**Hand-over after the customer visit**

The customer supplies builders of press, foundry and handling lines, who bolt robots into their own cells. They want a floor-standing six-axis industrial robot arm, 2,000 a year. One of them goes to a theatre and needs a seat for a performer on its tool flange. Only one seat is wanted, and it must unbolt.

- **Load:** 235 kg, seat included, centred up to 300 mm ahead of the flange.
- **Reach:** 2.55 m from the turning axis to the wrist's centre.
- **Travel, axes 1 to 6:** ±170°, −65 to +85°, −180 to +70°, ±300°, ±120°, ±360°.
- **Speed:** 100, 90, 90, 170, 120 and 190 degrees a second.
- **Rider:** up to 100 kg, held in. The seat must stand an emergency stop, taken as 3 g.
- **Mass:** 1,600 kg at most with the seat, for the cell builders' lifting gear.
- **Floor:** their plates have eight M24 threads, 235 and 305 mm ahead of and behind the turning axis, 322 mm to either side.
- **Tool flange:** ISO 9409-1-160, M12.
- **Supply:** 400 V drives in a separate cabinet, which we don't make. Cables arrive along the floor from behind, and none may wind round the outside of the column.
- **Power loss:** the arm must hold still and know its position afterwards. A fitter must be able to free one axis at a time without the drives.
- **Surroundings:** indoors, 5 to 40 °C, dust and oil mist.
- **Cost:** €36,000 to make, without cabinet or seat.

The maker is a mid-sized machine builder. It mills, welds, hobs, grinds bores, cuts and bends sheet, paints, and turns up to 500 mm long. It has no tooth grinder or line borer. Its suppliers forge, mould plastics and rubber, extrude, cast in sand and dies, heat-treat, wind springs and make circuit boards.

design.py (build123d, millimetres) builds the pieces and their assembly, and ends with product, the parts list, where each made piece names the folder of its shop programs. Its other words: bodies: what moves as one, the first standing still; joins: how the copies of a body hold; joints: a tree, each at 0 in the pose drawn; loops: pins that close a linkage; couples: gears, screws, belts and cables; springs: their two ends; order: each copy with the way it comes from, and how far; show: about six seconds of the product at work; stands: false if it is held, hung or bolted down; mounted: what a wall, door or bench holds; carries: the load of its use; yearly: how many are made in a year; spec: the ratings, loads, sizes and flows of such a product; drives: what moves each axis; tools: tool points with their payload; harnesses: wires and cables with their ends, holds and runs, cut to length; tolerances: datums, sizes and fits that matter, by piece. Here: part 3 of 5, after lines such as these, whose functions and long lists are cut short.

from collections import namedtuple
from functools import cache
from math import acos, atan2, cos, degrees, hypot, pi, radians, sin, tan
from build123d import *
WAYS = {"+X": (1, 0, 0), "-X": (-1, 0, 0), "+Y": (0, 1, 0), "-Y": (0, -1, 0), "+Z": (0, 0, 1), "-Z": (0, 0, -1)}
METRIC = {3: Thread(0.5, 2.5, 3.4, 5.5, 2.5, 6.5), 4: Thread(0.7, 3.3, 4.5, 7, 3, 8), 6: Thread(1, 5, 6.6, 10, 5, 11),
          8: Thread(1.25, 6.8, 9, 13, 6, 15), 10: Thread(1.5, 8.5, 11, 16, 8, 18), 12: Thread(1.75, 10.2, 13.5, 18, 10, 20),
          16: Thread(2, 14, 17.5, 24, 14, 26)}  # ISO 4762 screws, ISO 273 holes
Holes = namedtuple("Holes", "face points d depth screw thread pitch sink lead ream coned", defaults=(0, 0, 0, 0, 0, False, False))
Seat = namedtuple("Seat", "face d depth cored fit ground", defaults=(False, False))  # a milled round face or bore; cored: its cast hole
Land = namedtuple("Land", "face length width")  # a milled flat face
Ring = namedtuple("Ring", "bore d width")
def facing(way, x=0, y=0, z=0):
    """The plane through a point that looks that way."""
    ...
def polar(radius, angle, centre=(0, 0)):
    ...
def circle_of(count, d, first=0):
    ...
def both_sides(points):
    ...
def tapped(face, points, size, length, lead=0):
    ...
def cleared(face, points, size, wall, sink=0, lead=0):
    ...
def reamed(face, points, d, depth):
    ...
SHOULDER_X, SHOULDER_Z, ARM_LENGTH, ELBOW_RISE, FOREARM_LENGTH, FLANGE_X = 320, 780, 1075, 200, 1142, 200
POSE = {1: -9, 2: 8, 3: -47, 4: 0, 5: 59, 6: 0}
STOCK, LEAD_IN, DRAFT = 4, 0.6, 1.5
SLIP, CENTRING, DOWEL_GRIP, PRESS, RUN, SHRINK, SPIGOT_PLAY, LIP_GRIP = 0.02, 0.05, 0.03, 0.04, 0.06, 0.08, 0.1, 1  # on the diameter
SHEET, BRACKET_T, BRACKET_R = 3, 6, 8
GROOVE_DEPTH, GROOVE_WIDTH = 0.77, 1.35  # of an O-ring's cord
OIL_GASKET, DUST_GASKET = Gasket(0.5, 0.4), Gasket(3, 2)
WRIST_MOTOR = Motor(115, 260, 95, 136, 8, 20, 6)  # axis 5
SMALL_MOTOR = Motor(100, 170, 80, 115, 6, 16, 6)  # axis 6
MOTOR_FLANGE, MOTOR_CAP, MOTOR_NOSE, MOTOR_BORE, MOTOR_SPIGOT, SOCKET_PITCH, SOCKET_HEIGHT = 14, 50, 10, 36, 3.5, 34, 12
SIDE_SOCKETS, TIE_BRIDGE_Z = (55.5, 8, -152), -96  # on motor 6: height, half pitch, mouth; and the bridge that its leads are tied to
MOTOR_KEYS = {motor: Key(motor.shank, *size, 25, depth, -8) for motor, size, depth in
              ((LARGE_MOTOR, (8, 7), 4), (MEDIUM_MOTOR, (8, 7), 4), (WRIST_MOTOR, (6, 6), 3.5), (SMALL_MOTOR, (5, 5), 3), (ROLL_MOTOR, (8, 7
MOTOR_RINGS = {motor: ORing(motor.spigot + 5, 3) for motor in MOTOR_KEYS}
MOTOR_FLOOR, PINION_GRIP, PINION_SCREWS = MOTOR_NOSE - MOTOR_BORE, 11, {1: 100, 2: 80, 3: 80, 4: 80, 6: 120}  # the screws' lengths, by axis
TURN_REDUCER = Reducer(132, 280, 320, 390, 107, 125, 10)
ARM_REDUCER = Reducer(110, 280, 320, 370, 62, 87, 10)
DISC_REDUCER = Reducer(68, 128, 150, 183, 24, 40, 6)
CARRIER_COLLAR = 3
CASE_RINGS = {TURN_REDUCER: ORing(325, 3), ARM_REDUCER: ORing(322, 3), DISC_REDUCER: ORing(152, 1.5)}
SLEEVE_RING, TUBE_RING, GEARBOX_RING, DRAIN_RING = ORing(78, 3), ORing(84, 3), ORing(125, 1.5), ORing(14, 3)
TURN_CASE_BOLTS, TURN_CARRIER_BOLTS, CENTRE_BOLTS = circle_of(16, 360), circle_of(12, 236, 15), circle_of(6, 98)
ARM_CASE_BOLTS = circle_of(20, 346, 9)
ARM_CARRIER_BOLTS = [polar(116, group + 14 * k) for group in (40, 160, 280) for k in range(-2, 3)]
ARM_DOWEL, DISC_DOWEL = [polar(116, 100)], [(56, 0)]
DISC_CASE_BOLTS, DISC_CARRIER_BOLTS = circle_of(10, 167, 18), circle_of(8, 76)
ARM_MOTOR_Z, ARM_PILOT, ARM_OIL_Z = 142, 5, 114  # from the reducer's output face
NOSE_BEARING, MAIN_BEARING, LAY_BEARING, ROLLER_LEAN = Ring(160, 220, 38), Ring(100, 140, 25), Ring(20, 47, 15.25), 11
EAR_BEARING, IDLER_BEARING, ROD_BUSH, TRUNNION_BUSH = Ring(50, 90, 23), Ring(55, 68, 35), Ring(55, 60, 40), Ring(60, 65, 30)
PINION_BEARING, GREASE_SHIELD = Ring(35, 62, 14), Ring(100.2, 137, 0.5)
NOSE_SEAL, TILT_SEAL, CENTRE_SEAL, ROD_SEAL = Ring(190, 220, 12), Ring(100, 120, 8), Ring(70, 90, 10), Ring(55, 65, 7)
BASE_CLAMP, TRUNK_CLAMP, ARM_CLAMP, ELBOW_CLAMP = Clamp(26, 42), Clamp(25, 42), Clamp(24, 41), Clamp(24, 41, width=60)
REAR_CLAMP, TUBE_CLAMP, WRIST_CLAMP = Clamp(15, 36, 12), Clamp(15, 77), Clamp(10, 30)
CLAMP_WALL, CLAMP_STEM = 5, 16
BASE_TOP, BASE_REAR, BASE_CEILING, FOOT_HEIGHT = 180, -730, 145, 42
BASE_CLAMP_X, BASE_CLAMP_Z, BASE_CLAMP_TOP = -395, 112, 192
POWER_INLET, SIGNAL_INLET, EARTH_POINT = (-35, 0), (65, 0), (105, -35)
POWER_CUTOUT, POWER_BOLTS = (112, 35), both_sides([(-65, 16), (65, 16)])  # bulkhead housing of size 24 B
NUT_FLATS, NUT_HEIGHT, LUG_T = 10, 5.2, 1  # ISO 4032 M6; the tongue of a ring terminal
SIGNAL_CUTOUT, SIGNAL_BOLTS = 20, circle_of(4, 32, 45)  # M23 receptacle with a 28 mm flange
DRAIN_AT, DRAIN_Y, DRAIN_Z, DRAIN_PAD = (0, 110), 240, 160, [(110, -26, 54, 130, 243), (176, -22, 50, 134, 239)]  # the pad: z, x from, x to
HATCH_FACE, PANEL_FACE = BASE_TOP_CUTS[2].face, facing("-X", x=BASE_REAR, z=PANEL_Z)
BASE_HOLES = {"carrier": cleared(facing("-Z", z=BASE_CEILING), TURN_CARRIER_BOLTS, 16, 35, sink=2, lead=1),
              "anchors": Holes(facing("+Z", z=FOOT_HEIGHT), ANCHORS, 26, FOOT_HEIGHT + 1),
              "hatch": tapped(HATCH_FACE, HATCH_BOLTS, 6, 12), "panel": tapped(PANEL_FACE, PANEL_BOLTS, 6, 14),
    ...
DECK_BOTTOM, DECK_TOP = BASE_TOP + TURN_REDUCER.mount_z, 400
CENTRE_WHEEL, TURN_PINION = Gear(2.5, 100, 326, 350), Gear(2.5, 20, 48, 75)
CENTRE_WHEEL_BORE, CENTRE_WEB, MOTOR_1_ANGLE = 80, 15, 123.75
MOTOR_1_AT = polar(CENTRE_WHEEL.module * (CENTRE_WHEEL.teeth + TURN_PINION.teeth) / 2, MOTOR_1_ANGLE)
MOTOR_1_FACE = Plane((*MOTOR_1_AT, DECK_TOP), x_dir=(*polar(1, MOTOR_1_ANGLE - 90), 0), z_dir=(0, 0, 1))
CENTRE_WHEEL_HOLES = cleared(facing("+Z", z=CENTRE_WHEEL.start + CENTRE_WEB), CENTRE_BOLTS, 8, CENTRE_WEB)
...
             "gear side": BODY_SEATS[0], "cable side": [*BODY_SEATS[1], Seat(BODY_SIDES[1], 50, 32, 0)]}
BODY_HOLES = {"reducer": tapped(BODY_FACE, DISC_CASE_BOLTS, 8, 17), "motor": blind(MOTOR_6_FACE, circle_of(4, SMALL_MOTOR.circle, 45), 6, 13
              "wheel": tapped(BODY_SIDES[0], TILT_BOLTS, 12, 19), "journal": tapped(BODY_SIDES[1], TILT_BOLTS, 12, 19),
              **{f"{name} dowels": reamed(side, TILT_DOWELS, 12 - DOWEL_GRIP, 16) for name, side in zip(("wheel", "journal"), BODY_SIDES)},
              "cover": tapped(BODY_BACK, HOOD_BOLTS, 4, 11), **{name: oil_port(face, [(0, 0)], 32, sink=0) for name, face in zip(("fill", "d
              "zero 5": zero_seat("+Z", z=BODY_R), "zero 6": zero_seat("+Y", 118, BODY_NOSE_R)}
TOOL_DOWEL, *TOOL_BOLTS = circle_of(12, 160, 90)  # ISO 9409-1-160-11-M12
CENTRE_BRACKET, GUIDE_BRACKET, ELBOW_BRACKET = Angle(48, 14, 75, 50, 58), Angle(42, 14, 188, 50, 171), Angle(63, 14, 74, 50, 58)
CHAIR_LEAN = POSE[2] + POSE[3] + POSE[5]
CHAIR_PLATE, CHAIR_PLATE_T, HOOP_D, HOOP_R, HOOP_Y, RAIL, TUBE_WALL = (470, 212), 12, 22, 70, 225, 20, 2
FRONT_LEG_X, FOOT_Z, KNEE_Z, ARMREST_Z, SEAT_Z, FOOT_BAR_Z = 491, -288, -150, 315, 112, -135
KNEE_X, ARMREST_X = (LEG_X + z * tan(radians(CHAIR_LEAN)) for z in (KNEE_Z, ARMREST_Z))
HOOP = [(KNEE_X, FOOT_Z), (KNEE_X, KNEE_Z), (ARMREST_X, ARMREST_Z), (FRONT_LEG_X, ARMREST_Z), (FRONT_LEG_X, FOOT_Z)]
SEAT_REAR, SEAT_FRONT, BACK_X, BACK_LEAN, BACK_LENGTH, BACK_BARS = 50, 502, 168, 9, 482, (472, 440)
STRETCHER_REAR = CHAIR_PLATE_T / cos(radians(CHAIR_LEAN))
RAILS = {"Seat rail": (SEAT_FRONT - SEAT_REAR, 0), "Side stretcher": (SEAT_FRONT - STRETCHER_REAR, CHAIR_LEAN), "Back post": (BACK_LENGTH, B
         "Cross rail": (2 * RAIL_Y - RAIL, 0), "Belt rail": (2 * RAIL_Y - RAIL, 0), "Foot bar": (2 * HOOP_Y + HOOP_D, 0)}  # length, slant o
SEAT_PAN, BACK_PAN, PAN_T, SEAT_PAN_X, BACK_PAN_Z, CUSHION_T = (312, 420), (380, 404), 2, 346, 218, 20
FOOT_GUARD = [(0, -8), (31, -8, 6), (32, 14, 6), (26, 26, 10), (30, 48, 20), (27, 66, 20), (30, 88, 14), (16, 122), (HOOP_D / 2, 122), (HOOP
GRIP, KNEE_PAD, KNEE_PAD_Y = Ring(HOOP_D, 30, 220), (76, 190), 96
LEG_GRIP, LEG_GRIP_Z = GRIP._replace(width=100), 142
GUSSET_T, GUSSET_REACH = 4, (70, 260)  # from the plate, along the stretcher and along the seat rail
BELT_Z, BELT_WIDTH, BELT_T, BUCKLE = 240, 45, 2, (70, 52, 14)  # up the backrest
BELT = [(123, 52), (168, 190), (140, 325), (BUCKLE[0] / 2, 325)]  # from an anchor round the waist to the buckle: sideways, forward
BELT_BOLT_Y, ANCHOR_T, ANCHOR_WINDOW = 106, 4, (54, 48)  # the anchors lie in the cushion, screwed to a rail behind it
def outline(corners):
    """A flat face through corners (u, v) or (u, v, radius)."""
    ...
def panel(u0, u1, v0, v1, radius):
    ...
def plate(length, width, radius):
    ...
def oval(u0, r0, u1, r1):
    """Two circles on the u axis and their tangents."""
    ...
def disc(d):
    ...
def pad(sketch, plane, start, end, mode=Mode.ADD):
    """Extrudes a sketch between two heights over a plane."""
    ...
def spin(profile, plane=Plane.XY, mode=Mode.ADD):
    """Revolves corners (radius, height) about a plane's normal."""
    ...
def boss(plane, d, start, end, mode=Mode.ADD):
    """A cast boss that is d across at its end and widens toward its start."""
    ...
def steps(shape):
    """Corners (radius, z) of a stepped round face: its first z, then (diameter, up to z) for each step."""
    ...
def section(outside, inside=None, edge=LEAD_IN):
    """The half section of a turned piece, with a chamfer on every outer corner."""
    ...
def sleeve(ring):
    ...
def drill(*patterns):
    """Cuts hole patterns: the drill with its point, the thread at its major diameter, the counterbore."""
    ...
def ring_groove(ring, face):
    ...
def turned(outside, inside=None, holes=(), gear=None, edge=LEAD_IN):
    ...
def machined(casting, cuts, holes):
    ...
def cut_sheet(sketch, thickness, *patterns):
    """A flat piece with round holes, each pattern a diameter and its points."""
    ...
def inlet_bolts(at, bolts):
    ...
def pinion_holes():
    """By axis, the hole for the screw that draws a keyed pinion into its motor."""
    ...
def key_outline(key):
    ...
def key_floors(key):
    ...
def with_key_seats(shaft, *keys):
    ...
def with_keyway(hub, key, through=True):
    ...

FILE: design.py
def make_ear_pin():
    return turned(PIN_OUTSIDE, holes=[PIN_HOLE])


def make_ear_spacer():
    return turned(*sleeve(SPACER))


def make_ear_cap():
    return turned(EAR_CAP_OUTSIDE, EAR_CAP_INSIDE)


def make_rear_plate():
    with BuildPart() as part:
        add(rear_plate_blank())
        drill(*rear_plate_holes())
    return part.part


def rear_plate_blank():
    return cut_sheet(disc(REAR_PLATE.d), REAR_PLATE.width, (REAR_PLATE.bore, [(0, 0)]))


def rear_plate_holes():
    face = facing("+Z", z=REAR_PLATE.width)
    return cleared(face, CAN_BOLTS, 8, REAR_PLATE.width), tapped(face, CAP_BOLTS, 6, REAR_PLATE.width + 2)


def make_rear_cap():
    return turned(REAR_CAP_OUTSIDE, REAR_CAP_INSIDE, [rear_cap_holes()], edge=1.5)


def rear_cap_holes():
    return cleared(facing("+Z", z=REAR_CAP_OUTSIDE[1][1]), CAP_BOLTS, 6, REAR_CAP_OUTSIDE[1][1])


def coil(spring):
    return turned(*sleeve(Ring(spring["outer"] - 2 * spring["wire"], spring["outer"], SPRING_FRONT - SPRING_REAR)), edge=0.1)

def make_outer_spring():
    return coil(SPRINGS["outer"])


def make_middle_spring():
    return coil(SPRINGS["middle"])


def make_inner_spring():
    return coil(SPRINGS["inner"])


def make_core_spring():
    return coil(SPRINGS["core"])


@cache
def bracket_casting():
    with BuildPart() as part:
        extrude(Plane.XY.offset(-STOCK) * outline(BRACKET_OUTLINE), BRACKET_THICK + STOCK, taper=DRAFT)
        fillet(part.edges().group_by(Axis.Z)[-1], 8)
    return part.part


def make_trunnion_bracket():
    return machined(bracket_casting(), [BRACKET_CUTS], BRACKET_HOLES.values())


# ================================================================== elbow and forearm
def case_outline(inset=0):
    return oval(0, CASE_R[0] - inset, MOTOR_4_Y, CASE_R[1] - inset)


@cache
def elbow_rooms():
    with BuildPart() as rooms:
        spin(ELBOW_ROOM, facing("+X", z=ELBOW_RISE))
        loft([Plane.XY.offset(z) * panel(*sizes, 16) for z, *sizes in ELBOW_WEB_ROOM_ROWS], ruled=True)
        pad(disc(2 * (WELL_R + WELL_WALL)), facing("+Y"), -240, 120, Mode.SUBTRACT)
        pad(disc(54), facing("+X", 0, LAY_Y, ELBOW_RISE), -340, GEAR_FLOOR)
        spin([(0, -240), (154, -240), (154, TOP_HUB_Y + ARM_OIL_Z, 4), (45, TOP_HUB_Y + ARM_OIL_Z), (45, MOTOR_3_Y + STOCK),
              (WELL_R, MOTOR_3_Y + STOCK), (WELL_R + 2, 80), (0, 80)], facing("+Y"))
    return rooms.part


@cache
def elbow_casting():
    axis_4 = facing("+X", z=ELBOW_RISE)
    with BuildPart() as part:
        spin(ELBOW_RING, facing("+Y"))
        loft([Plane.XY.offset(z) * panel(*sizes, 28) for z, *sizes in ELBOW_WEB_ROWS])
        spin(ELBOW_BARREL, axis_4)
        pad(case_outline(), axis_4, CASE_X - STOCK, MOTOR_4_X + STOCK)
        spin([(0, -270), (32, -270), (32, GEAR_FLOOR + 27, 8), (0, GEAR_FLOOR + 27)], facing("+X", 0, LAY_Y, ELBOW_RISE))
        for angle, lug in ELBOW_LUGS.items():
            pad(outline(lug), Plane(Rot(0, -angle, 0)), -LUG_WIDTH / 2, LUG_WIDTH / 2)
        extrude(ELBOW_PAD.offset(-50) * plate(64, 44, 10), 50, taper=2 * DRAFT)
        boss(REAR_CLAMP_FACE, 24, -30, 0)
        for face in ELBOW_PORTS:
            boss(face, 34, -12, 0)
        add(elbow_rooms(), mode=Mode.SUBTRACT)
    return part.part


def make_elbow_housing():
    return machined(elbow_casting(), ELBOW_CUTS.values(), [*ELBOW_HOLES.values(), *ELBOW_TOOLING.values()])


@cache
def gear_cover_casting():
    with BuildPart() as part:
        loft([Plane.XY.offset(z) * case_outline(inset) for z, inset in COVER_ROWS], ruled=True)
        spin(COVER_BOSS)
        extrude(Plane.XY.offset(-STOCK - 1) * case_outline(COVER_RIM), COVER_FLOOR + STOCK + 1, taper=2 * DRAFT, mode=Mode.SUBTRACT)
    return part.part


def make_gear_cover():
    return machined(gear_cover_casting(), [COVER_CUTS], COVER_HOLES.values())


def make_gear_cover_gasket():
    return cut_sheet(case_outline(1) - case_outline(COVER_RIM - 1), OIL_GASKET.free, (METRIC[8].clear, CASE_BOLTS + CASE_DOWELS))


@cache
def tube_room():
    with BuildPart() as room:
        spin(TUBE_ROOM, facing("+X"))
        pad(plate(*TUBE_WINDOW, 24), TUBE_LID_FACE, -40, 30)
    return room.part


@cache
def tube_casting():
    with BuildPart() as part:
        spin(TUBE_OUTSIDE, facing("+X"))
        extrude(TUBE_LID_FACE.offset(-26) * plate(TUBE_LID[0] + 4, TUBE_LID[1] + 4, 22), 26, taper=2 * DRAFT)
        add(tube_room(), mode=Mode.SUBTRACT)
    return part.part


def make_forearm_tube():
    axis = facing("+X")
    with BuildPart() as part:
        add(tube_casting())
        spin([(0, TUBE_SOCKET[-1][1]), *TUBE_SOCKET[:0:-1], *TUBE_REAR_CUT, (116, 100), (0, 100)], axis, Mode.SUBTRACT)
        spin([*TUBE_FRONT_CUT, (110, 556), (110, 600), (66, 600)], axis, Mode.SUBTRACT)
        pad(disc(TUBE_RELIEF.d) - disc(TUBE_RELIEF.bore), facing("-X", x=TUBE_FRONT - TUBE_FLANGE), 0, TUBE_RELIEF.width, Mode.SUBTRACT)
        drill(*TUBE_HOLES.values())
    return part.part


def make_tube_lid_gasket():
    return cut_sheet(plate(*TUBE_LID, 20) - plate(*TUBE_WINDOW, 24), DUST_GASKET.free, (METRIC[6].clear, TUBE_LID_BOLTS))


def make_tube_lid():
    return cut_sheet(plate(*TUBE_LID, 20), SHEET, (METRIC[6].clear, TUBE_LID_BOLTS), (METRIC[8].clear, [(TUBE_CLAMP_X - TUBE_LID_FACE.origin.X, 0)]))


# ================================================================== wrist
@cache
def fork_rooms():
    axis_4 = facing("+X")
    with BuildPart() as rooms:
        spin(NECK_ROOM, axis_4)
        boss(facing("+Y", x=GEARBOX_X), GEARBOX_FLANGE + 6, -CHEEK_Y, 23 - GEARBOX_Y, Mode.SUBTRACT)
        boss(facing("-Y", x=WRIST_CLAMP_X), 30, -115, -WRIST_CABLE_Y - WRIST_CLAMP.reach, Mode.SUBTRACT)
        spin([(0, WRIST_X - 60), (76, WRIST_X - 60), (76, WRIST_X + 5), (79.5, WRIST_X + 6), (79.5, MOTOR_5_X - STOCK),
              (30, MOTOR_5_X - STOCK), (30, -440), (0, -440)], axis_4)
        pad(outline(FORK_GAP), Plane.XZ, -GAP_HALF, GAP_HALF)
        for way in ("+Y", "-Y"):
            boss(facing(way), SEAL_BOSS_D, GAP_HALF + 1, SEAL_Y, Mode.SUBTRACT)
        for face in TILT_BUFFER_FACES:
            pad(plate(TILT_BUFFER_FOOT[0] + 4, TILT_BUFFER_FOOT[1] + 6, 4), face, -12, 0, Mode.SUBTRACT)
        pad(disc(112), Plane.XZ, -170, 170)
        pad(Pos(GEARBOX_X, 0) * disc(GEARBOX_CORE), Plane.XZ, 0, 170)
        pad(Pos(FORK_WINDOW[0], 0) * disc(2 * FORK_WINDOW[1] - 2), Plane.XZ, -170, 0)
        pad(oval(*FORK_WINDOW), Plane.XZ, -170, -108)
    return rooms.part


@cache
def fork_casting():
    with BuildPart() as part:
        loft([facing("-Y", y=y) * oval(OVAL_X, rear, 0, front) for y, rear, front in FORK_ROWS], ruled=True)
        spin(NECK, facing("+X"))
        loft([facing("-Y", y=y) * panel(rear, OVAL_X, -half, half, 50) for y, rear, half in NECK_SHOULDER], ruled=True)
        add(fork_rooms(), mode=Mode.SUBTRACT)
    return part.part


def make_wrist_fork():
    return machined(fork_casting(), FORK_CUTS.values(), [*FORK_HOLES.values(), *FORK_TOOLING.values()])


@cache
def lid_dome(lid, wall=0):
    """The outside of a wrist cover, or with a wall the room in it."""
    with BuildPart(mode=Mode.PRIVATE) as dome:
        extrude(Plane.XY.offset(-STOCK) * oval(OVAL_X, lid.rear - wall, 0, lid.front - wall), lid.height + STOCK - wall, taper=DRAFT)
        fillet(dome.edges().group_by(Axis.Z)[-1], lid.edge - wall)
    return dome.part


def lid_casting(lid, bolts):
    with BuildPart() as part:
        add(lid_dome(lid))
        add(lid_dome(lid, LID_WALL), mode=Mode.SUBTRACT)
        for x, y in bolts:
            boss(facing("+Z", x, y), LID_BOSS, lid.height - 2, -STOCK)
        add(lid_dome(lid), mode=Mode.INTERSECT)
    return part.part


def lid_features(lid, bolts):
    """The milled joint face and the sunk screws of a wrist cover."""
    return [Land(facing("-Z", x=OVAL_X / 2), 2 * lid.rear - OVAL_X + 20, 2 * lid.rear + 20)], cleared(facing("+Z", z=lid.height), bolts, 6, lid.height + STOCK, sink=lid.height - 25)


@cache
def gear_lid_casting():
    with BuildPart() as part:
        add(lid_casting(GEAR_LID, GEAR_LID_BOLTS + LID_DOWELS))
        extrude(Plane.XY.offset(LID_PAD_Z - 2) * oval(*LID_PAD), GEAR_LID.height - LID_PAD_Z, taper=-2 * DRAFT)
        for x, y in LID_PORTS + LID_ACCESSORY:
            boss(facing("+Z", x, y), 30, GEAR_LID.height - 3, LID_PAD_Z + 2)
    return part.part


def make_wrist_gear_cover():
    cuts, holes = lid_features(GEAR_LID, GEAR_LID_BOLTS)
    return machined(gear_lid_casting(), [cuts, GEAR_LID_CUTS], [holes, *GEAR_LID_HOLES.values()])


def lid_gasket(lid, *holes):
    outer, inner = (oval(OVAL_X, lid.rear - inset, 0, lid.front - inset) for inset in (0.5, 17))
    return cut_sheet(outer - inner, OIL_GASKET.free, *holes)


def make_wrist_gasket():
    return lid_gasket(GEAR_LID, (METRIC[6].clear, GEAR_LID_BOLTS), (METRIC[8].clear, LID_DOWELS))


def make_cable_cover_gasket():
    return lid_gasket(CABLE_LID, (METRIC[6].clear, CABLE_LID_BOLTS))


def make_wrist_cable_cover():
    cuts, holes = lid_features(CABLE_LID, CABLE_LID_BOLTS)
    return machined(lid_casting(CABLE_LID, CABLE_LID_BOLTS), [cuts], [holes])


@cache
def body_casting():
    with BuildPart() as part:
        spin(BODY_BARREL, facing("+X"))
        for side in BODY_SIDES:
            boss(side, 102, -40, STOCK)
        for face in BODY_PORTS:
            boss(face, 28, -14, 0)
        spin(BODY_ROOM, facing("+X"), Mode.SUBTRACT)
    return part.part


def make_tilting_body():
    return machined(body_casting(), BODY_CUTS.values(), BODY_HOLES.values())


def hood_casting():
    with BuildPart() as part:
        spin(HOOD)
    return part.part


def hood_holes():
    return cleared(facing("+Z", z=HOOD_FLANGE), HOOD_BOLTS, 4, HOOD_FLANGE)


def make_motor_cover():
    return machined(hood_casting(), [[Seat(facing("-Z"), 2 * BODY_R + 4, 0, HOOD_BORE)]], [hood_holes()])


def make_motor_cover_gasket():
    return cut_sheet(disc(2 * BODY_R - 1), OIL_GASKET.free, (HOOD_BORE + 2, [(0, 0)]), (METRIC[4].clear, HOOD_BOLTS))


# ================================================================== chair
def make_chair_plate():
    return cut_sheet(plate(*CHAIR_PLATE, 8), CHAIR_PLATE_T, (METRIC[12].clear, TOOL_BOLTS), (12.3, [TOOL_DOWEL]))


def make_hoop():
    """Rear leg, armrest and front leg in one bent tube."""
    with BuildPart() as part:
        with BuildLine(Plane.XZ):
            FilletPolyline(*HOOP, radius=HOOP_R)
        with BuildSketch(facing("+Z", KNEE_X, 0, FOOT_Z)):
            Circle(HOOP_D / 2)
            Circle(HOOP_D / 2 - TUBE_WALL, mode=Mode.SUBTRACT)
        sweep()
    return part.part


def square_tube(length, slant):
    with BuildPart() as part:
        with BuildSketch(Plane.YZ.offset(-RAIL)):
            RectangleRounded(RAIL, RAIL, TUBE_WALL + 1)
            RectangleRounded(RAIL - 2 * TUBE_WALL, RAIL - 2 * TUBE_WALL, 1, mode=Mode.SUBTRACT)
        extrude(amount=length + RAIL)
        split(bisect_by=Plane((0, 0, 0), z_dir=(cos(radians(slant)), 0, -sin(radians(slant)))))
    return part.part


def make_seat_rail():
    return square_tube(*RAILS["Seat rail"])


def make_side_stretcher():
    return square_tube(*RAILS["Side stretcher"])


def make_back_post():
    return square_tube(*RAILS["Back post"])


def make_cross_rail():
    return square_tube(*RAILS["Cross rail"])


def belt_rail_holes():
    middle = RAILS["Belt rail"][0] / 2
    return tapped(facing("+Z", x=middle, z=RAIL / 2), [(-BELT_BOLT_Y, 0), (BELT_BOLT_Y, 0)], 8, RAIL + 3)


def make_belt_rail():
    """Solid, so that the belt's screws can be drawn tight in it."""
    with BuildPart() as part:
        with BuildSketch(Plane.YZ):
            Rectangle(RAIL, RAIL)
        extrude(amount=RAILS["Belt rail"][0])
        drill(belt_rail_holes())
    return part.part


def make_gusset():
    """Joins plate, stretcher and seat rail, so that the seat doesn't hang on the hoop."""
    low, high, slope = RAIL / 2, SEAT_Z - RAIL / 2, tan(radians(CHAIR_LEAN))
    return cut_sheet(outline([(STRETCHER_REAR + low * slope, low), *zip(GUSSET_REACH, (low, high)), (STRETCHER_REAR + high * slope, high)]), GUSSET_T)


def make_foot_bar():
    return square_tube(*RAILS["Foot bar"])


def make_seat_pan():
    return cut_sheet(plate(*SEAT_PAN, 10), PAN_T)


def belt_bolts():
    return both_sides([(BELT_Z - BACK_PAN_Z, BELT_BOLT_Y)])


def make_back_pan():
    return cut_sheet(plate(*BACK_PAN, 10), PAN_T, (METRIC[8].clear, belt_bolts()))


def make_seat_cushion():
    return cut_sheet(plate(*SEAT_PAN, 10), CUSHION_T)


def make_back_cushion():
    return cut_sheet(plate(*BACK_PAN, 10) - [Pos(at) * plate(*ANCHOR_WINDOW, 4) for at in belt_bolts()], CUSHION_T)


def make_foot_guard():
    with BuildPart() as part:
        spin(FOOT_GUARD)
    return part.part


def make_arm_grip():
    return cut_sheet(disc(GRIP.d), GRIP.width, (GRIP.bore, [(0, 0)]))


def make_leg_grip():
    return cut_sheet(disc(LEG_GRIP.d), LEG_GRIP.width, (LEG_GRIP.bore, [(0, 0)]))


def knee_pad_section():
    """A foam roll, slotted to push over the seat's front edge."""
    low, high = -RAIL / 2, RAIL / 2 + PAN_T + CUSHION_T
    with BuildSketch() as sketch:
        with Locations((RAIL / 2, (low + high) / 2)):
            Circle(KNEE_PAD[0] / 2)
        add(outline([(-KNEE_PAD[0], low), (RAIL / 2, low), (RAIL / 2, high), (-KNEE_PAD[0], high)]), mode=Mode.SUBTRACT)
    return sketch.face()


def make_knee_pad():
    return cut_sheet(knee_pad_section(), KNEE_PAD[1])


# ================================================================== bought: waist belt; x up the backrest, z forward from the middle of its posts
def make_belt_anchor():
    floor, (y, top), half = RAIL / 2 + PAN_T, BELT[0], ANCHOR_T / 2
    with BuildPart() as part:
        pad(outline([(BELT_BOLT_Y - 16, floor), (y + half, floor, 2 * ANCHOR_T), (y + half, top), (y - half, top), (y - half, floor + ANCHOR_T, ANCHOR_T),
                     (BELT_BOLT_Y - 16, floor + ANCHOR_T)]), facing("+X"), -BELT_WIDTH / 2 - 2, BELT_WIDTH / 2 + 2)
        drill(cleared(facing("+Z", z=floor + ANCHOR_T), [(0, BELT_BOLT_Y)], 8, ANCHOR_T))
    return part.part


def make_belt_strap():
    with BuildPart() as part:
        with BuildSketch(facing("+X")):
            with BuildLine():
                FilletPolyline(BELT[0], (BELT[0][0], BELT[0][1] + 20), *BELT[1:], radius=90)
                offset(amount=BELT_T / 2, side=Side.BOTH)
            make_face()
            add(outline([BELT[-1][:1] + BELT[0][1:], (200, BELT[0][1]), (200, 400), (BELT[-1][0], 400)]), mode=Mode.INTERSECT)
        extrude(amount=BELT_WIDTH / 2, both=True)
    return part.part


def make_belt_buckle():
    length, width, height = BUCKLE
    with BuildPart() as part:
        pad(plate(width, length, 3), facing("+Z", z=BELT[-1][1]), -height / 2, height / 2)
        pad(plate(26, 26, 4), facing("+Z", z=BELT[-1][1] + height / 2), -2, 0, Mode.SUBTRACT)  # its sunk button
    return part.part


# ================================================================== bought: servo motors, flange face on z = 0, shaft toward +z
def octagon(width):
    return outline([(*polar(width / 2 / cos(radians(22.5)), 22.5 + 45 * k), 6) for k in range(8)])


def motor_flange(motor):
    half, corner = motor.frame / 2, motor.circle / 2 + motor.screw
    flat = corner / cos(radians(45)) - half
    return outline(both_sides([(half, flat), (flat, half), (-flat, half), (-half, flat)]))


def motor_inside(motor):
    """Bore of the housing, the shaft, and where stator, brake and rear bearing end."""
    rear = MOTOR_CAP * motor.frame // 174 - motor.length
    return motor.frame - 14, motor.shank + 12, rear + motor.length // 4, rear + 14, rear


def motor_sockets(motor):
    """Mouth and outward way of the power socket and of the resolver socket."""
    if motor is WRIST_MOTOR:
        return [((39, side * 14, -motor.length), (0, 0, -1)) for side in (1, -1)]
    if motor is SMALL_MOTOR:
        height, half, mouth = SIDE_SOCKETS
        return [((height, side * half, mouth), (0, 0, 1)) for side in (1, -1)]
    return [((motor.frame / 2 + SOCKET_HEIGHT, side * SOCKET_PITCH / 2, 22 - motor.length), (1, 0, 0)) for side in (1, -1)]


@cache
def make_motor_housing(motor):
    bore, shaft, _, _, rear = motor_inside(motor)
    with BuildPart() as part:
        pad(motor_flange(motor), Plane.XY, -MOTOR_FLANGE, 0)
        pad(octagon(motor.frame - 4), Plane.XY, rear, -MOTOR_FLANGE)
        pad(octagon(motor.frame), Plane.XY, -motor.length, rear)
        fillet(part.edges().group_by(Axis.Z)[0], 5)
        spin(section((0, (motor.spigot - CENTRING, MOTOR_SPIGOT))))
        if motor is SMALL_MOTOR:
            height, half, mouth = SIDE_SOCKETS
            pad(panel(height - 9, height + 5.5, -2 * half - 1, 2 * half + 1, 2), Plane.XY, mouth - SOCKET_HEIGHT, mouth)
            bridge = facing("+Y", x=motor.frame / 2 - 2, z=TIE_BRIDGE_Z)
            pad(panel(-1, 4, -6, 6, 1) - panel(-2, 2, -3, 3, 0.5), bridge, -4, 4)
        else:
            for at, way in motor_sockets(motor):
                pad(disc(22), Plane(at, z_dir=way), -SOCKET_HEIGHT - 2, 0)
        spin([(0, 5 - motor.length), (bore / 2, 5 - motor.length), (bore / 2, rear), (shaft / 2 + 14, rear), (shaft / 2 + 14, rear + 14), (bore / 2, rear + 14),
              (bore / 2, -22), (shaft / 2 + 14, -22), (shaft / 2 + 14, -8), (shaft / 2 + 0.1, -8), (shaft / 2 + 0.1, 5), (0, 5)], mode=Mode.SUBTRACT)
        ring_groove(MOTOR_RINGS[motor], Plane.XY)
        drill(cleared(facing("-Z", z=-MOTOR_FLANGE), circle_of(4, motor.circle, 45), motor.screw, MOTOR_FLANGE))
    return part.part


def ring_between(bore, d, start, end):
    return turned((start, (d, end)), (start, (bore, end)))


@cache
def make_motor_stator(motor):
    bore, _, end, _, _ = motor_inside(motor)
    return turned((end, (bore - 10, end + 12), (bore, -38), (bore - 10, -26)), (end, (0.6 * bore + 1.4, -26)), edge=2)


@cache
def make_motor_rotor(motor):
    bore, shaft, end, _, rear = motor_inside(motor)
    outside = (rear - 20, (16, rear), (shaft, end + 12), (0.6 * bore, -38), (shaft + 6, -22), (shaft, MOTOR_NOSE))
    return with_keyway(turned(outside, (MOTOR_FLOOR, (motor.shank, MOTOR_NOSE)), [rotor_hole(motor)]), MOTOR_KEYS[motor], through=False)


def rotor_hole(motor):
    return tapped(facing("+Z", z=MOTOR_FLOOR), [(0, 0)], motor.centre, PINION_GRIP + 3)


@cache
def make_motor_brake(motor):
    bore, shaft, stator_end, end, _ = motor_inside(motor)
    return ring_between(shaft + 0.2, bore - 6, end, stator_end - 4)


@cache
def make_motor_resolver(motor):
    _, shaft, _, _, rear = motor_inside(motor)
    return ring_between(16.6, shaft + 36, rear - 18, rear)


@cache
def make_motor_bearing(motor):
    shaft = motor_inside(motor)[1]
    return ring_between(shaft + RUN, shaft + 28, 0, 14)


def motor_bearings(motor, *places):
    return [place * Pos(0, 0, z) * make_motor_bearing(motor) for place in places for z in (-22, motor_inside(motor)[4])]


# ================================================================== bought: cycloidal reducers, output face on z = 0, motor toward +z
def reducer_inside(reducer):
    """Where the case begins, the width of seal and main bearings, and where the two bearings stand."""
    start, width = 0.8 * reducer.race, 1.6 * reducer.race
    return start, width, (start + width, carrier_length(reducer) - CARRIER_COLLAR - width)


def carrier_length(reducer):
    return reducer.length - (8 if reducer is TURN_REDUCER else 0)


@cache
def make_reducer_case(reducer):
    start, width, (front, back) = reducer_inside(reducer)
    wide = reducer.carrier + 2 * reducer.race
    inside = (start, (wide, front + width), (reducer.carrier + 2, back), (wide, reducer.length))
    body = [] if reducer is TURN_REDUCER else [(reducer.case, reducer.head_z)]
    bolts, size = {TURN_REDUCER: (TURN_CASE_BOLTS, 16), ARM_REDUCER: (ARM_CASE_BOLTS, 12), DISC_REDUCER: (DISC_CASE_BOLTS, 8)}[reducer]
    with BuildPart() as part:
        spin(section((start, *body, (reducer.flange, reducer.mount_z), (reducer.case - CENTRING, reducer.length)), inside))
        if reducer is TURN_REDUCER:  # scallops for the screw heads
            with BuildSketch():
                with PolarLocations(hypot(*bolts[0]) + 15, len(bolts)):
                    SlotOverall(74, 44)
            extrude(amount=reducer.head_z, mode=Mode.SUBTRACT)
        ring_groove(CASE_RINGS[reducer], facing("+Z", z=reducer.mount_z))
        drill(cleared(facing("+Z", z=reducer.mount_z), bolts, size, reducer.mount_z - reducer.head_z))
    return part.part


def carrier_holes(reducer):
    bolts, size, length = {TURN_REDUCER: (TURN_CARRIER_BOLTS, 16, 32), ARM_REDUCER: (ARM_CARRIER_BOLTS, 16, 32), DISC_REDUCER: (DISC_CARRIER_BOLTS, 10, 20)}[reducer]
    return tapped(facing("-Z"), bolts, size, length)

@cache
def make_reducer_carrier(reducer):
    """Its two collars hold the main bearings against the case's shoulders."""
    top, (_, width, (front, back)) = carrier_length(reducer), reducer_inside(reducer)
    seat, collar = reducer.carrier - SPIGOT_PLAY, reducer.carrier + reducer.race
    outside = (0, (seat, front - CARRIER_COLLAR), (collar, front - SLIP), (seat, back + width + SLIP), (collar, top))
    inside = (0, (CENTRE_SEAL.bore + 0.2, 59.9), (110, 70.1), (100 + RUN, top)) if reducer is TURN_REDUCER else (top - 30, (reducer.carrier // 7 + 1, top))
    extra = {TURN_REDUCER: Holes(facing("+Z", z=top), [DRAIN_AT], 10, top + 1), ARM_REDUCER: reamed(facing("-Z"), ARM_DOWEL, 12, 15),
             DISC_REDUCER: reamed(facing("-Z"), DISC_DOWEL, 8, 12)}[reducer]  # an oil way, or a dowel's hole
    with BuildPart() as part:
        add(turned(outside, inside, [carrier_holes(reducer), extra]))
        if reducer is TURN_REDUCER:
            ring_groove(SLEEVE_RING, facing("-Z"))
            ring_groove(DRAIN_RING, facing("-Z", *DRAIN_AT))
    return part.part


@cache
def make_reducer_bearing(reducer):
    return ring_between(reducer.carrier - RUN, reducer.carrier + 2 * reducer.race, 0, reducer_inside(reducer)[1])


def reducer_bearings(reducer, *places):
    return [place * Pos(0, 0, z) * make_reducer_bearing(reducer) for place in places for z in reducer_inside(reducer)[2]]


@cache
def make_reducer_seal(reducer):
    return Pos(0, 0, reducer_inside(reducer)[0]) * make_lip_seal(Ring(reducer.carrier, reducer.carrier + 2 * reducer.race, reducer.race))


@cache
def make_input_gear(reducer, motor, axis):
    """The sun gear that comes with a reducer, in the motor's frame."""
    hole = pinion_holes()[axis]
    end = hole.face.origin.Z
    return with_key_seats(turned((MOTOR_FLOOR, (motor.shank - SLIP, end - 24), (reducer.carrier // 7, end)), holes=[hole]), MOTOR_KEYS[motor])


def hollow_input_holes():
    return tapped(facing("+Z", z=CENTRE_WHEEL.start - BASE_TOP), CENTRE_BOLTS, 8, 16)


def make_hollow_input():
    top = CENTRE_WHEEL.start - BASE_TOP
    return turned((60, (108, 70), (100, top - 21), (120, top), (CENTRE_WHEEL_BORE - SLIP, top + 6)), (60, (74, top + 6)), [hollow_input_holes()])


def make_bevel_gearbox():
    """Right-angle gearbox of axis 5: z runs toward the gear side, the input comes from -x."""
    with BuildPart() as part:
        spin(section((GEARBOX_END, (GEARBOX_D - 10, 60), (GEARBOX_D - CENTRING, GEARBOX_Y), (GEARBOX_FLANGE, GEARBOX_Y + 10)),
                     (14, (GEARBOX_HUB + 6, 24.1), (GEARBOX_HUB + RUN, GEARBOX_Y + 10))))
        spin([(0, 13.9), *steps((13.9, (32 + RUN, 42.1), (28, GEARBOX_D))), (0, GEARBOX_D)], facing("-X"), Mode.SUBTRACT)
        ring_groove(GEARBOX_RING, facing("-Z", z=GEARBOX_Y))
        drill(cleared(facing("+Z", z=GEARBOX_Y + 10), GEARBOX_BOLTS, 6, 10))
    return part.part


def make_bevel_output():
    return with_keyway(turned((16.1, (GEARBOX_HUB + 4, 24), (GEARBOX_HUB, GEARBOX_Y + 12)), (GEARBOX_Y - 58, (TILT_SHANK, GEARBOX_Y + 12))), TILT_KEY, through=False)


def make_bevel_input():
    return with_keyway(turned((DRIVE_HUB, (27.5, DRIVE_END - 24), (32, DRIVE_END + 4)), (DRIVE_HUB, (DRIVE_KEY.shaft, DRIVE_END + 4))), DRIVE_KEY)


# ================================================================== bought: standard parts
def rollers(ring):
    """Taper rollers: their number, the height at which their cones meet, the way from there to their middle, and their half angle."""
    pitch, d = (ring.bore + ring.d) / 4, 0.22 * (ring.d - ring.bore)
    reach = pitch / sin(radians(ROLLER_LEAN))
    return int(5 * pitch / d), ring.width / 2 - reach * cos(radians(ROLLER_LEAN)), reach, atan2(d / 2, reach)


@cache
def make_outer_ring(ring):
    """The cup; its back lies on z = 0."""
    _, apex, _, half = rollers(ring)
    low, high = (((z - apex) * tan(radians(ROLLER_LEAN) + half) + RUN / 2, z) for z in (0, 0.8 * ring.width))
    with BuildPart() as part:
        spin([low, (ring.d / 2, 0, 1), (ring.d / 2, high[1]), high])
    return part.part


@cache
def make_inner_ring(ring):
    """The cone with its two ribs and its rollers."""
    count, apex, reach, half = rollers(ring)
    length, rib = 0.6 * ring.width, (ring.d - ring.bore) / 25
    (r0, z0), (r1, z1) = (((z - apex) * tan(radians(ROLLER_LEAN) - half) + 0.2, z) for z in (0.18 * ring.width, 0.88 * ring.width))
    with BuildPart() as part:
        spin([(ring.bore / 2, 1), (r0 + rib, 1), (r0 + rib, z0), (r0, z0), (r1, z1), (r1 + rib, z1), (r1 + rib, ring.width), (ring.bore / 2, ring.width, 1)])
        with Locations(*[Rot(0, 0, 360 * (k + 0.5) / count) * Pos(0, 0, apex) * Rot(0, ROLLER_LEAN, 0) * Pos(0, 0, reach) for k in range(count)]):
            Cone((reach - length / 2) * tan(half), (reach + length / 2) * tan(half), length)
    return part.part


def make_race(ring, outer):
    """One ring of a roller bearing, with half of the rollers' room."""
    middle = (ring.bore + ring.d) / 2
    return ring_between(*((middle + RUN, ring.d) if outer else (ring.bore, middle)), 0, ring.width)


@cache
def make_bush(ring):
    """Wrapped bushes and the grommet are oversize until fitted; the needle bearing has its play inside."""
    play, oversize = {IDLER_BEARING: (PRESS, 0), GROMMET: (0, 3)}.get(ring, (0, RUN))
    return ring_between(ring.bore + play, ring.d + oversize, 0, ring.width)


def make_grease_shield():
    """Clamped on the cone's back; its lip runs on the cup."""
    (bore, d, t), lip = GREASE_SHIELD, 0.1 - 0.2 * MAIN_BEARING.width
    with BuildPart() as part:
        spin([(bore / 2, 0), (d / 2 - t, 0), (d / 2 - t, lip), (d / 2, lip), (d / 2, t), (bore / 2, t)])
    return part.part


@cache
def make_lip_seal(ring):
    """Its back lies on z = 0; the lip faces the oil."""
    inner, outer, width = (ring.bore - LIP_GRIP) / 2, (ring.d + 0.3) / 2, ring.width
    with BuildPart() as part:
        spin([(inner + 1, 0), (outer, 0), (outer, width), (outer - 1.5, width), (outer - 1.5, 2), (inner + 2.5, 2), (inner + 2, width - 1), (inner, width - 1), (inner, width - 2.5)])
    return part.part


def hexagon(flats):
    return outline(circle_of(6, flats / cos(radians(30))))


@cache
def make_cap_screw(size, length):
    with BuildPart() as part:
        spin([(0, -length), (size / 2 - 0.5, -length), (size / 2, 0.5 - length), (size / 2, 0), (METRIC[size].head / 2, 0),
              (METRIC[size].head / 2, 0.9 * size), (METRIC[size].head / 2 - 0.09 * size, size), (0, size)])
        pad(hexagon(METRIC[size].key), Plane.XY, 0.45 * size, size, Mode.SUBTRACT)
    return part.part


def make_set_screw():
    with BuildPart() as part:
        spin(section((-20, (8, 0))))
        pad(hexagon(4), Plane.XY, -5, 0, Mode.SUBTRACT)
    return part.part


@cache
def make_earth_nut():
    return cut_sheet(hexagon(NUT_FLATS), NUT_HEIGHT, (6, [(0, 0)]))


@cache
def make_dowel(d, length):
    return turned((0, (d, length)), edge=d / 10)


def make_key(key):
    with BuildPart() as part:
        pad(key_outline(key), Plane.XY, 0, key.height)
    return part.part


def in_seats(*seats):
    return [shaft * floor.location * make_key(key) for shaft, key in seats for floor in key_floors(key)]


def make_lock_nut():
    with BuildPart() as part:
        spin(section(*sleeve(LOCK_NUT), edge=1))
        with PolarLocations(LOCK_NUT.d / 2, 4):
            Box(8, 10, 3 * LOCK_NUT.width, mode=Mode.SUBTRACT)
    return part.part


@cache
def make_oil_plug():
    with BuildPart() as part:
        spin(section((-12, (16, 0), (21, 3))))
        pad(hexagon(8), Plane.XY, -4.5, 3, Mode.SUBTRACT)
    return part.part


def make_drain_plug():
    with BuildPart() as part:
        spin(section((-10, (16, 0))))
        pad(hexagon(8), Plane.XY, -5, 0, Mode.SUBTRACT)
    return part.part


@cache
def make_o_ring(ring):
    with BuildPart() as part:
        Torus((ring.bore + ring.cord) / 2, ring.cord / 2)
    return part.part


def in_groove(ring, place):
    return place * Pos(0, 0, -GROOVE_DEPTH * ring.cord / 2) * make_o_ring(ring)


def make_washer(ring):
    return cut_sheet(disc(ring.d), ring.width, (ring.bore, [(0, 0)]))


@cache
def make_clamp(clamp):
    """A rubber-lined ring on a stem: the stem's foot stands on z = 0, the cable runs along x."""
    ring = facing("+X", z=clamp.reach)
    with BuildPart() as part:
        pad(disc(clamp.bore + 2 * CLAMP_WALL), ring, -clamp.width / 2, clamp.width / 2)
        pad(hexagon(CLAMP_STEM - 3), Plane.XY, 0, clamp.reach)
        pad(disc(clamp.bore), ring, -clamp.width, clamp.width, Mode.SUBTRACT)
        if clamp.stud:
            pad(disc(8), Plane.XY, -clamp.stud, 0)
        else:
            pad(disc(8), Plane.XY, 0, CLAMP_STEM, Mode.SUBTRACT)
    return part.part


@cache
def make_standoff():
    with BuildPart() as part:
        pad(hexagon(5.5), Plane.XY, 0, STANDOFF)
        pad(disc(3), Plane.XY, -6, 0)
        pad(disc(3), Plane.XY, STANDOFF - 8, STANDOFF, Mode.SUBTRACT)
    return part.part


@cache
def make_release_button():
    with BuildPart() as part:
        pad(plate(12, 12, 1), Plane.XY, 0, 7)
        spin(section((7, (BUTTON_D, POCKET_FACE + DUST_GASKET.fitted + SHEET + 2 - POCKET_FLOOR - STANDOFF - BOARD_T))))
    return part.part


@cache
def make_tube_plug():
    shank = RAIL - 2 * TUBE_WALL + RUN
    with BuildPart() as part:
        pad(plate(RAIL, RAIL, TUBE_WALL + 1), Plane.XY, 0, 2)
        pad(plate(shank, shank, 1.2), Plane.XY, -12, 0)
    return part.part


@cache
def make_tilt_buffer():
    with BuildPart() as part:
        for length, width, height in (TILT_BUFFER_FOOT, TILT_BUFFER):
            pad(plate(length, width, 3), Plane.XY, 0, height)
        fillet(part.edges().group_by(Axis.Z)[-1], 2)
        drill(cleared(facing("+Z", z=TILT_BUFFER_FOOT[2]), TILT_BUFFER_BOLTS, 6, TILT_BUFFER_FOOT[2]))
    return part.part


def make_battery():
    """A cell in its clip, whose foot lies on z = 0."""
    with BuildPart() as part:
        pad(disc(BATTERY.d), facing("+X", z=BATTERY.d / 2 + 1), -BATTERY.width / 2, BATTERY.width / 2)
        pad(panel(-8, 8, -23, 4, 3), Plane.XY, 0, 2)
        drill(cleared(facing("+Z", z=2), [(0, -17)], 4, 2))
    return part.part


def make_inlet(neck, flange, holes, body, height):
    """A panel socket: its flange lies on the plate's outside, z = 0, with tapped holes."""
    with BuildPart() as part:
        add(cut_sheet(flange, 6, holes))
        pad(neck, Plane.XY, -SHEET - 5, 0)
        pad(body, Plane.XY, 6, height)
        pad(offset(body, -3, mode=Mode.PRIVATE).face(), Plane.XY, 10, height, Mode.SUBTRACT)
    return part.part


def make_power_inlet():
    length, width = POWER_CUTOUT
    return make_inlet(plate(length - 2, width - 2, 4), plate(length + 27, width + 8, 5), (4, POWER_BOLTS), plate(length + 6, width + 6, 6), 30)


def make_signal_inlet():
    return make_inlet(disc(SIGNAL_CUTOUT - 1), plate(28, 28, 2), (3, SIGNAL_BOLTS), disc(23), 22)


# ================================================================== where the links stand
BASE, FRAME = Rot(0, 0, -POSE[1]), Location()
ARM = Pos(SHOULDER_X, 0, SHOULDER_Z) * Rot(0, POSE[2], 0)
ELBOW = ARM * Pos(0, 0, ARM_LENGTH) * Rot(0, POSE[3], 0)
FOREARM = ELBOW * Pos(0, 0, ELBOW_RISE)
WRIST = FOREARM * Pos(FOREARM_LENGTH, 0, 0)
TILT = WRIST * Rot(0, POSE[5], 0)
CHAIR = Pos((TILT * Pos(FLANGE_X, 0, 0)).position)
BACK = CHAIR * Pos(BACK_X, 0, SEAT_Z + RAIL / 2) * Rot(0, -90 - BACK_LEAN, 0)
BALANCER = Pos(TRUNNION[0], BALANCER_Y, TRUNNION[1]) * Rot(0, -BALANCER_TILT, 0)
OVER, ACROSS = Rot(180, 0, 0), Rot(0, 0, 90)


def on(link, face, lift=0, at=(0, 0), turn=0):
    """A place on a face of a link, with z along the face's normal."""
    return link * face.location * Pos(*at, lift) * Rot(0, 0, turn)


def in_holes(link, holes, lift=0):
    return [on(link, holes.face, lift, point) for point in holes.points]


def up(height):
    return Pos(0, 0, height)


def meshing(phase, gear, mate, toward):
    """How far a mate, which lies at the angle toward, is turned to mesh with a gear that is turned by phase."""
    return toward + 180 + 180 / mate.teeth - (phase - toward) * gear.teeth / mate.teeth


AXIS_4, AXIS_6, ROD = on(FOREARM, facing("+X")), on(TILT, facing("+X")), on(BALANCER, facing("+X"))
GEAR_SIDE, CABLE_SIDE = on(WRIST, facing("-Y")), on(WRIST, facing("+Y"))
LAY_PHASE, IDLER_PHASE = meshing(0, ROLL_WHEEL, LAY_PINION, 0), meshing(-POSE[5], TILT_WHEEL, IDLER, 180)
LAYSHAFT = AXIS_4 * Pos(LAY_Y, 0) * Rot(0, 0, LAY_PHASE)
IDLER_AT, GEARBOX = GEAR_SIDE * Pos(IDLER_X, 0), GEAR_SIDE * Pos(GEARBOX_X, 0)
TILT_WHEEL_AT, JOURNAL = on(TILT, facing("-Y")), on(TILT, facing("+Y"))
MOTOR_1, MOTOR_2 = on(FRAME, MOTOR_1_FACE) * OVER, on(FRAME, MOTOR_2_FACE, turn=180) * OVER
MOTOR_3, MOTOR_4 = on(ELBOW, MOTOR_3_FACE) * OVER, on(ELBOW, MOTOR_4_FACE, turn=90) * OVER
MOTOR_5, MOTOR_6 = on(WRIST, MOTOR_5_FACE) * OVER, on(TILT, MOTOR_6_FACE) * OVER
TURN_PINION_AT = Pos(*MOTOR_1_AT, DECK_TOP) * Rot(0, 0, meshing(0, CENTRE_WHEEL, TURN_PINION, MOTOR_1_ANGLE)) * OVER
ROLL_PINION_AT = on(ELBOW, MOTOR_4_FACE, turn=meshing(LAY_PHASE, LAY_WHEEL, ROLL_PINION, 0)) * OVER
ROTORS = dict(enumerate((TURN_PINION_AT, MOTOR_2, MOTOR_3, ROLL_PINION_AT, MOTOR_5, MOTOR_6), 1))
TILT_PINION_AT = GEARBOX * Rot(0, 0, meshing(IDLER_PHASE, IDLER, TILT_PINION, 180))
REDUCER_1, REDUCER_6 = up(BASE_TOP), on(TILT, facing("-X", x=DISC_X))
ARM_CASES = [on(FRAME, facing("+Y", SHOULDER_X, HUB_Y, SHOULDER_Z)), on(ELBOW, facing("+Y", y=TOP_HUB_Y))]
ARM_CARRIERS = [on(ARM, face, -ARM_PILOT) for face in (HUB_INSIDE, TOP_INSIDE)]
BRACKETS, GEAR_COVER = [on(FRAME, face) for face in CRADLE_FACES], on(ELBOW, CASE_FACE, OIL_GASKET.fitted)
CAN_BACK, EAR_PIN, EAR_PLACE = on(BALANCER, facing("-X", x=CAN_REAR)), on(ARM, LUG), BALANCER * Pos(EAR_X, 0, 0) * Rot(0, 90, 0)
CONNECTOR_PLATE, GROMMET_AT = on(BASE, PANEL_FACE), on(FRAME, facing("+X", GROMMET_X, *POCKET_ENTRY))
BOARDS = {name: on(FRAME, facing("+Y", BOARD_X, POCKET_FLOOR + STANDOFF, z)) for name, z in BOARD_Z.items()}
BATTERY_PLACE = on(FRAME, facing("+Y", BATTERY_AT[0], POCKET_FLOOR, BATTERY_AT[1]))
BUTTON_GUARD = on(FRAME, facing("+Y", BOARD_X, POCKET_FACE, BOARD_Z["brake"]), DUST_GASKET.fitted + SHEET)
WRIST_GEAR_COVER, MOTOR_COVER = on(WRIST, GEAR_FACE, OIL_GASKET.fitted), on(TILT, BODY_BACK, OIL_GASKET.fitted)
TILT_BUFFERS = [on(WRIST, face) for face in TILT_BUFFER_FACES]
BELT_HALVES = [on(BACK, facing("-Z", BELT_Z), turn=turn) for turn in (0, 180)]
CABLE_BRACKETS = {CENTRE_BRACKET: on(FRAME, CENTRE_PAD), GUIDE_BRACKET: on(FRAME, GUIDE_PAD, turn=180), ELBOW_BRACKET: on(ELBOW, ELBOW_PAD, BRACKET_T, turn=90) * OVER}


def on_leg(angle, cable):
    """The place of a clamp on a bracket's leg, with the cable's way in the bracket's frame."""
    return CABLE_BRACKETS[angle] * Plane((angle.heel, 0, angle.clamp_z), x_dir=WAYS[cable], z_dir=WAYS["+X"]).location


CLAMPS = {"base": (BASE_CLAMP, on(BASE, facing("-Z", BASE_CLAMP_X, 0, BASE_CLAMP_Z))),
          "centre": (TRUNK_CLAMP, on_leg(CENTRE_BRACKET, "+Z")),
          "guide": (ARM_CLAMP, on_leg(GUIDE_BRACKET, "-Y")),
          "lower": (ARM_CLAMP, on(ARM, facing("+Y", *ARM_BOSSES[0]), ARM_BOSS_LENGTH, turn=-90)),
          "upper": (ARM_CLAMP, on(ARM, facing("+Y", *ARM_BOSSES[1]), ARM_BOSS_LENGTH, turn=-90)),
          "elbow": (ELBOW_CLAMP, on_leg(ELBOW_BRACKET, "+Z")),
          "rear": (REAR_CLAMP, on(ELBOW, REAR_CLAMP_FACE, turn=180)),
          "tube": (TUBE_CLAMP, on(FOREARM, facing("-Y", TUBE_CLAMP_X, TUBE_LID_FACE.origin.Y + DUST_GASKET.fitted))),
          "wrist": (WRIST_CLAMP, on(WRIST, facing("-Y", WRIST_CLAMP_X, WRIST_CABLE_Y + WRIST_CLAMP.reach)))}


def clamps(kind):
    return [place * make_clamp(kind) for clamp, place in CLAMPS.values() if clamp is kind]


def behind(clamp, wall):
    return CLAMPS[clamp][1] * OVER * up(wall)


# Socket screws ISO 4762: the body that carries them, size, length, and where their heads bear.
# All are class 12.9. They, the clamps' studs and the ear's thread go in with sealing thread locker, which is not listed
Screws = namedtuple("Screws", "body size length places")
SCREWS = {
    "Base screw": Screws("base", 16, 60, in_holes(BASE, BASE_HOLES["carrier"], -2)),
    "Base lid screw": Screws("base", 6, 12, in_holes(BASE, BASE_HOLES["hatch"], SHEET)),
    "Connector plate screw": Screws("base", 6, 12, in_holes(BASE, BASE_HOLES["panel"], SHEET)),
    "Inlet screw": Screws("base", 4, 8, [CONNECTOR_PLATE * Pos(point) * OVER for point in inlet_bolts(POWER_INLET, POWER_BOLTS)]),
    "Signal inlet screw": Screws("base", 3, 8, [CONNECTOR_PLATE * Pos(point) * OVER for point in inlet_bolts(SIGNAL_INLET, SIGNAL_BOLTS)]),
    "Earth screw": Screws("base", 6, 20, [CONNECTOR_PLATE * Pos(*EARTH_POINT, SHEET)]),
    "Base clamp screw": Screws("base", 8, 80, in_holes(BASE, BASE_HOLES["clamp"], -10)),
    "Deck screw": Screws("frame", 16, 40, in_holes(FRAME, FRAME_HOLES["reducer 1"], TURN_REDUCER.mount_z - TURN_REDUCER.head_z)),
    "Centre wheel screw": Screws("centre wheel", 8, 30, in_holes(FRAME, CENTRE_WHEEL_HOLES)),
    "Motor 1 screw": Screws("frame", 12, 30, in_holes(FRAME, FRAME_HOLES["motor 1"], MOTOR_FLANGE)),
    "Motor 2 screw": Screws("frame", 12, 30, in_holes(FRAME, FRAME_HOLES["motor 2"], MOTOR_FLANGE)),
    "Reducer 2 screw": Screws("frame", 12, 45, in_holes(FRAME, FRAME_HOLES["reducer 2"], ARM_REDUCER.mount_z - ARM_REDUCER.head_z)),
    "Outer bracket screw": Screws("frame", 16, 50, in_holes(BRACKETS[0], BRACKET_HOLES["bolts"], -BRACKET_HOLES["bolts"].sink)),
    "Inner bracket screw": Screws("frame", 16, 50, in_holes(BRACKETS[1], BRACKET_HOLES["bolts"], -BRACKET_HOLES["bolts"].sink)),
    "Button guard screw": Screws("frame", 4, 10, [BUTTON_GUARD * Pos(*at, BRACKET_T) for at in GUARD_BOLTS]),
    "Arm earth screw": Screws("lower arm", 6, 12, in_holes(ARM, ARM_HOLES["earth"], LUG_T)),
    "Accessory screw": Screws("lower arm", 10, 16, in_holes(ARM, ARM_HOLES["front"])),
    **{f"Pinion {axis} screw": Screws(f"rotor {axis}", hole.screw, PINION_SCREWS[axis], in_holes(ROTORS[axis], hole, -hole.sink)) for axis, hole in pinion_holes().items()},
    "Funnel screw": Screws("forearm", 4, 12, in_holes(AXIS_4, FUNNEL_HOLES, -FUNNEL_HOLES.sink)),
    "Board screw": Screws("frame", 3, 8, in_holes(FRAME, FRAME_HOLES["boards"], STANDOFF + BOARD_T)),
    "Battery screw": Screws("frame", 4, 10, in_holes(FRAME, FRAME_HOLES["battery"], 2)),
    "Board lid screw": Screws("frame", 6, 12, in_holes(FRAME, FRAME_HOLES["lid"], SHEET + DUST_GASKET.fitted)),
    "Centre bracket screw": Screws("frame", 8, 16, in_holes(FRAME, FRAME_HOLES["centre"], BRACKET_T)),
    "Guide bracket screw": Screws("frame", 8, 16, in_holes(FRAME, FRAME_HOLES["guide"], BRACKET_T)),
    "Centre clamp screw": Screws("frame", 8, 16, [behind("centre", BRACKET_T)]),
    "Guide clamp screw": Screws("frame", 8, 16, [behind("guide", BRACKET_T)]),
    "Shoulder screw": Screws("lower arm", 16, 55, in_holes(ARM, ARM_HOLES["shoulder"], -ARM_HOLES["shoulder"].sink)),
    "Elbow screw": Screws("lower arm", 16, 50, in_holes(ARM, ARM_HOLES["elbow"], -ARM_HOLES["elbow"].sink)),
    "Ear pin screw": Screws("lower arm", 12, 100, in_holes(EAR_PIN, PIN_HOLE, -PIN_HOLE.sink)),
    "Arm clamp screw": Screws("lower arm", 8, 35, [behind(name, ARM_BOSS_LENGTH - 9) for name in ("lower", "upper")]),
    "Rod guide screw": Screws("balancer", 8, 20, in_holes(ROD, GUIDE_HOLES, -GUIDE_HOLES.sink)),
    "Rear plate screw": Screws("balancer", 8, 30, in_holes(BALANCER, CAN_HOLES["rear"], REAR_PLATE.width)),
    "Rear cap screw": Screws("balancer", 6, 12, in_holes(CAN_BACK * up(REAR_PLATE.width), rear_cap_holes())),
    "Piston screw": Screws("rod", 12, 80, in_holes(ROD, PISTON_HOLES)),
    "Reducer 3 screw": Screws("elbow", 12, 45, in_holes(ELBOW, ELBOW_HOLES["reducer"], ARM_REDUCER.mount_z - ARM_REDUCER.head_z)),
    "Motor 3 screw": Screws("elbow", 10, 25, in_holes(ELBOW, ELBOW_HOLES["motor 3"], MOTOR_FLANGE)),
    "Motor 4 screw": Screws("elbow", 10, 25, in_holes(ELBOW, ELBOW_HOLES["motor 4"], MOTOR_FLANGE)),
    "Gear cover screw": Screws("elbow", 8, 25, in_holes(GEAR_COVER, COVER_HOLES["bolts"], -1)),
    "Elbow bracket screw": Screws("elbow", 8, 16, in_holes(ELBOW, ELBOW_HOLES["bracket"], BRACKET_T)),
    "Elbow clamp screw": Screws("elbow", 8, 16, [behind("elbow", BRACKET_T)]),
    "Tube shaft screw": Screws("forearm", 12, 65, in_holes(FOREARM, TUBE_HOLES["shaft"], TUBE_REAR - SHAFT_HEAD_X)),
    "Tube lid screw": Screws("forearm", 6, 12, in_holes(FOREARM, TUBE_HOLES["lid"], SHEET + DUST_GASKET.fitted)),
    "Tube clamp screw": Screws("forearm", 8, 16, [behind("tube", SHEET)]),
    "Wrist screw": Screws("forearm", 12, 40, in_holes(WRIST, FORK_HOLES["tube"], TUBE_FLANGE)),
    "Motor 5 screw": Screws("forearm", 8, 30, in_holes(WRIST, FORK_HOLES["motor"], MOTOR_FLANGE)),
    "Gearbox screw": Screws("forearm", 6, 20, in_holes(WRIST, FORK_HOLES["gearbox"], 10)),
    "Wrist clamp screw": Screws("forearm", 8, 25, in_holes(WRIST, FORK_HOLES["clamp"], -8)),
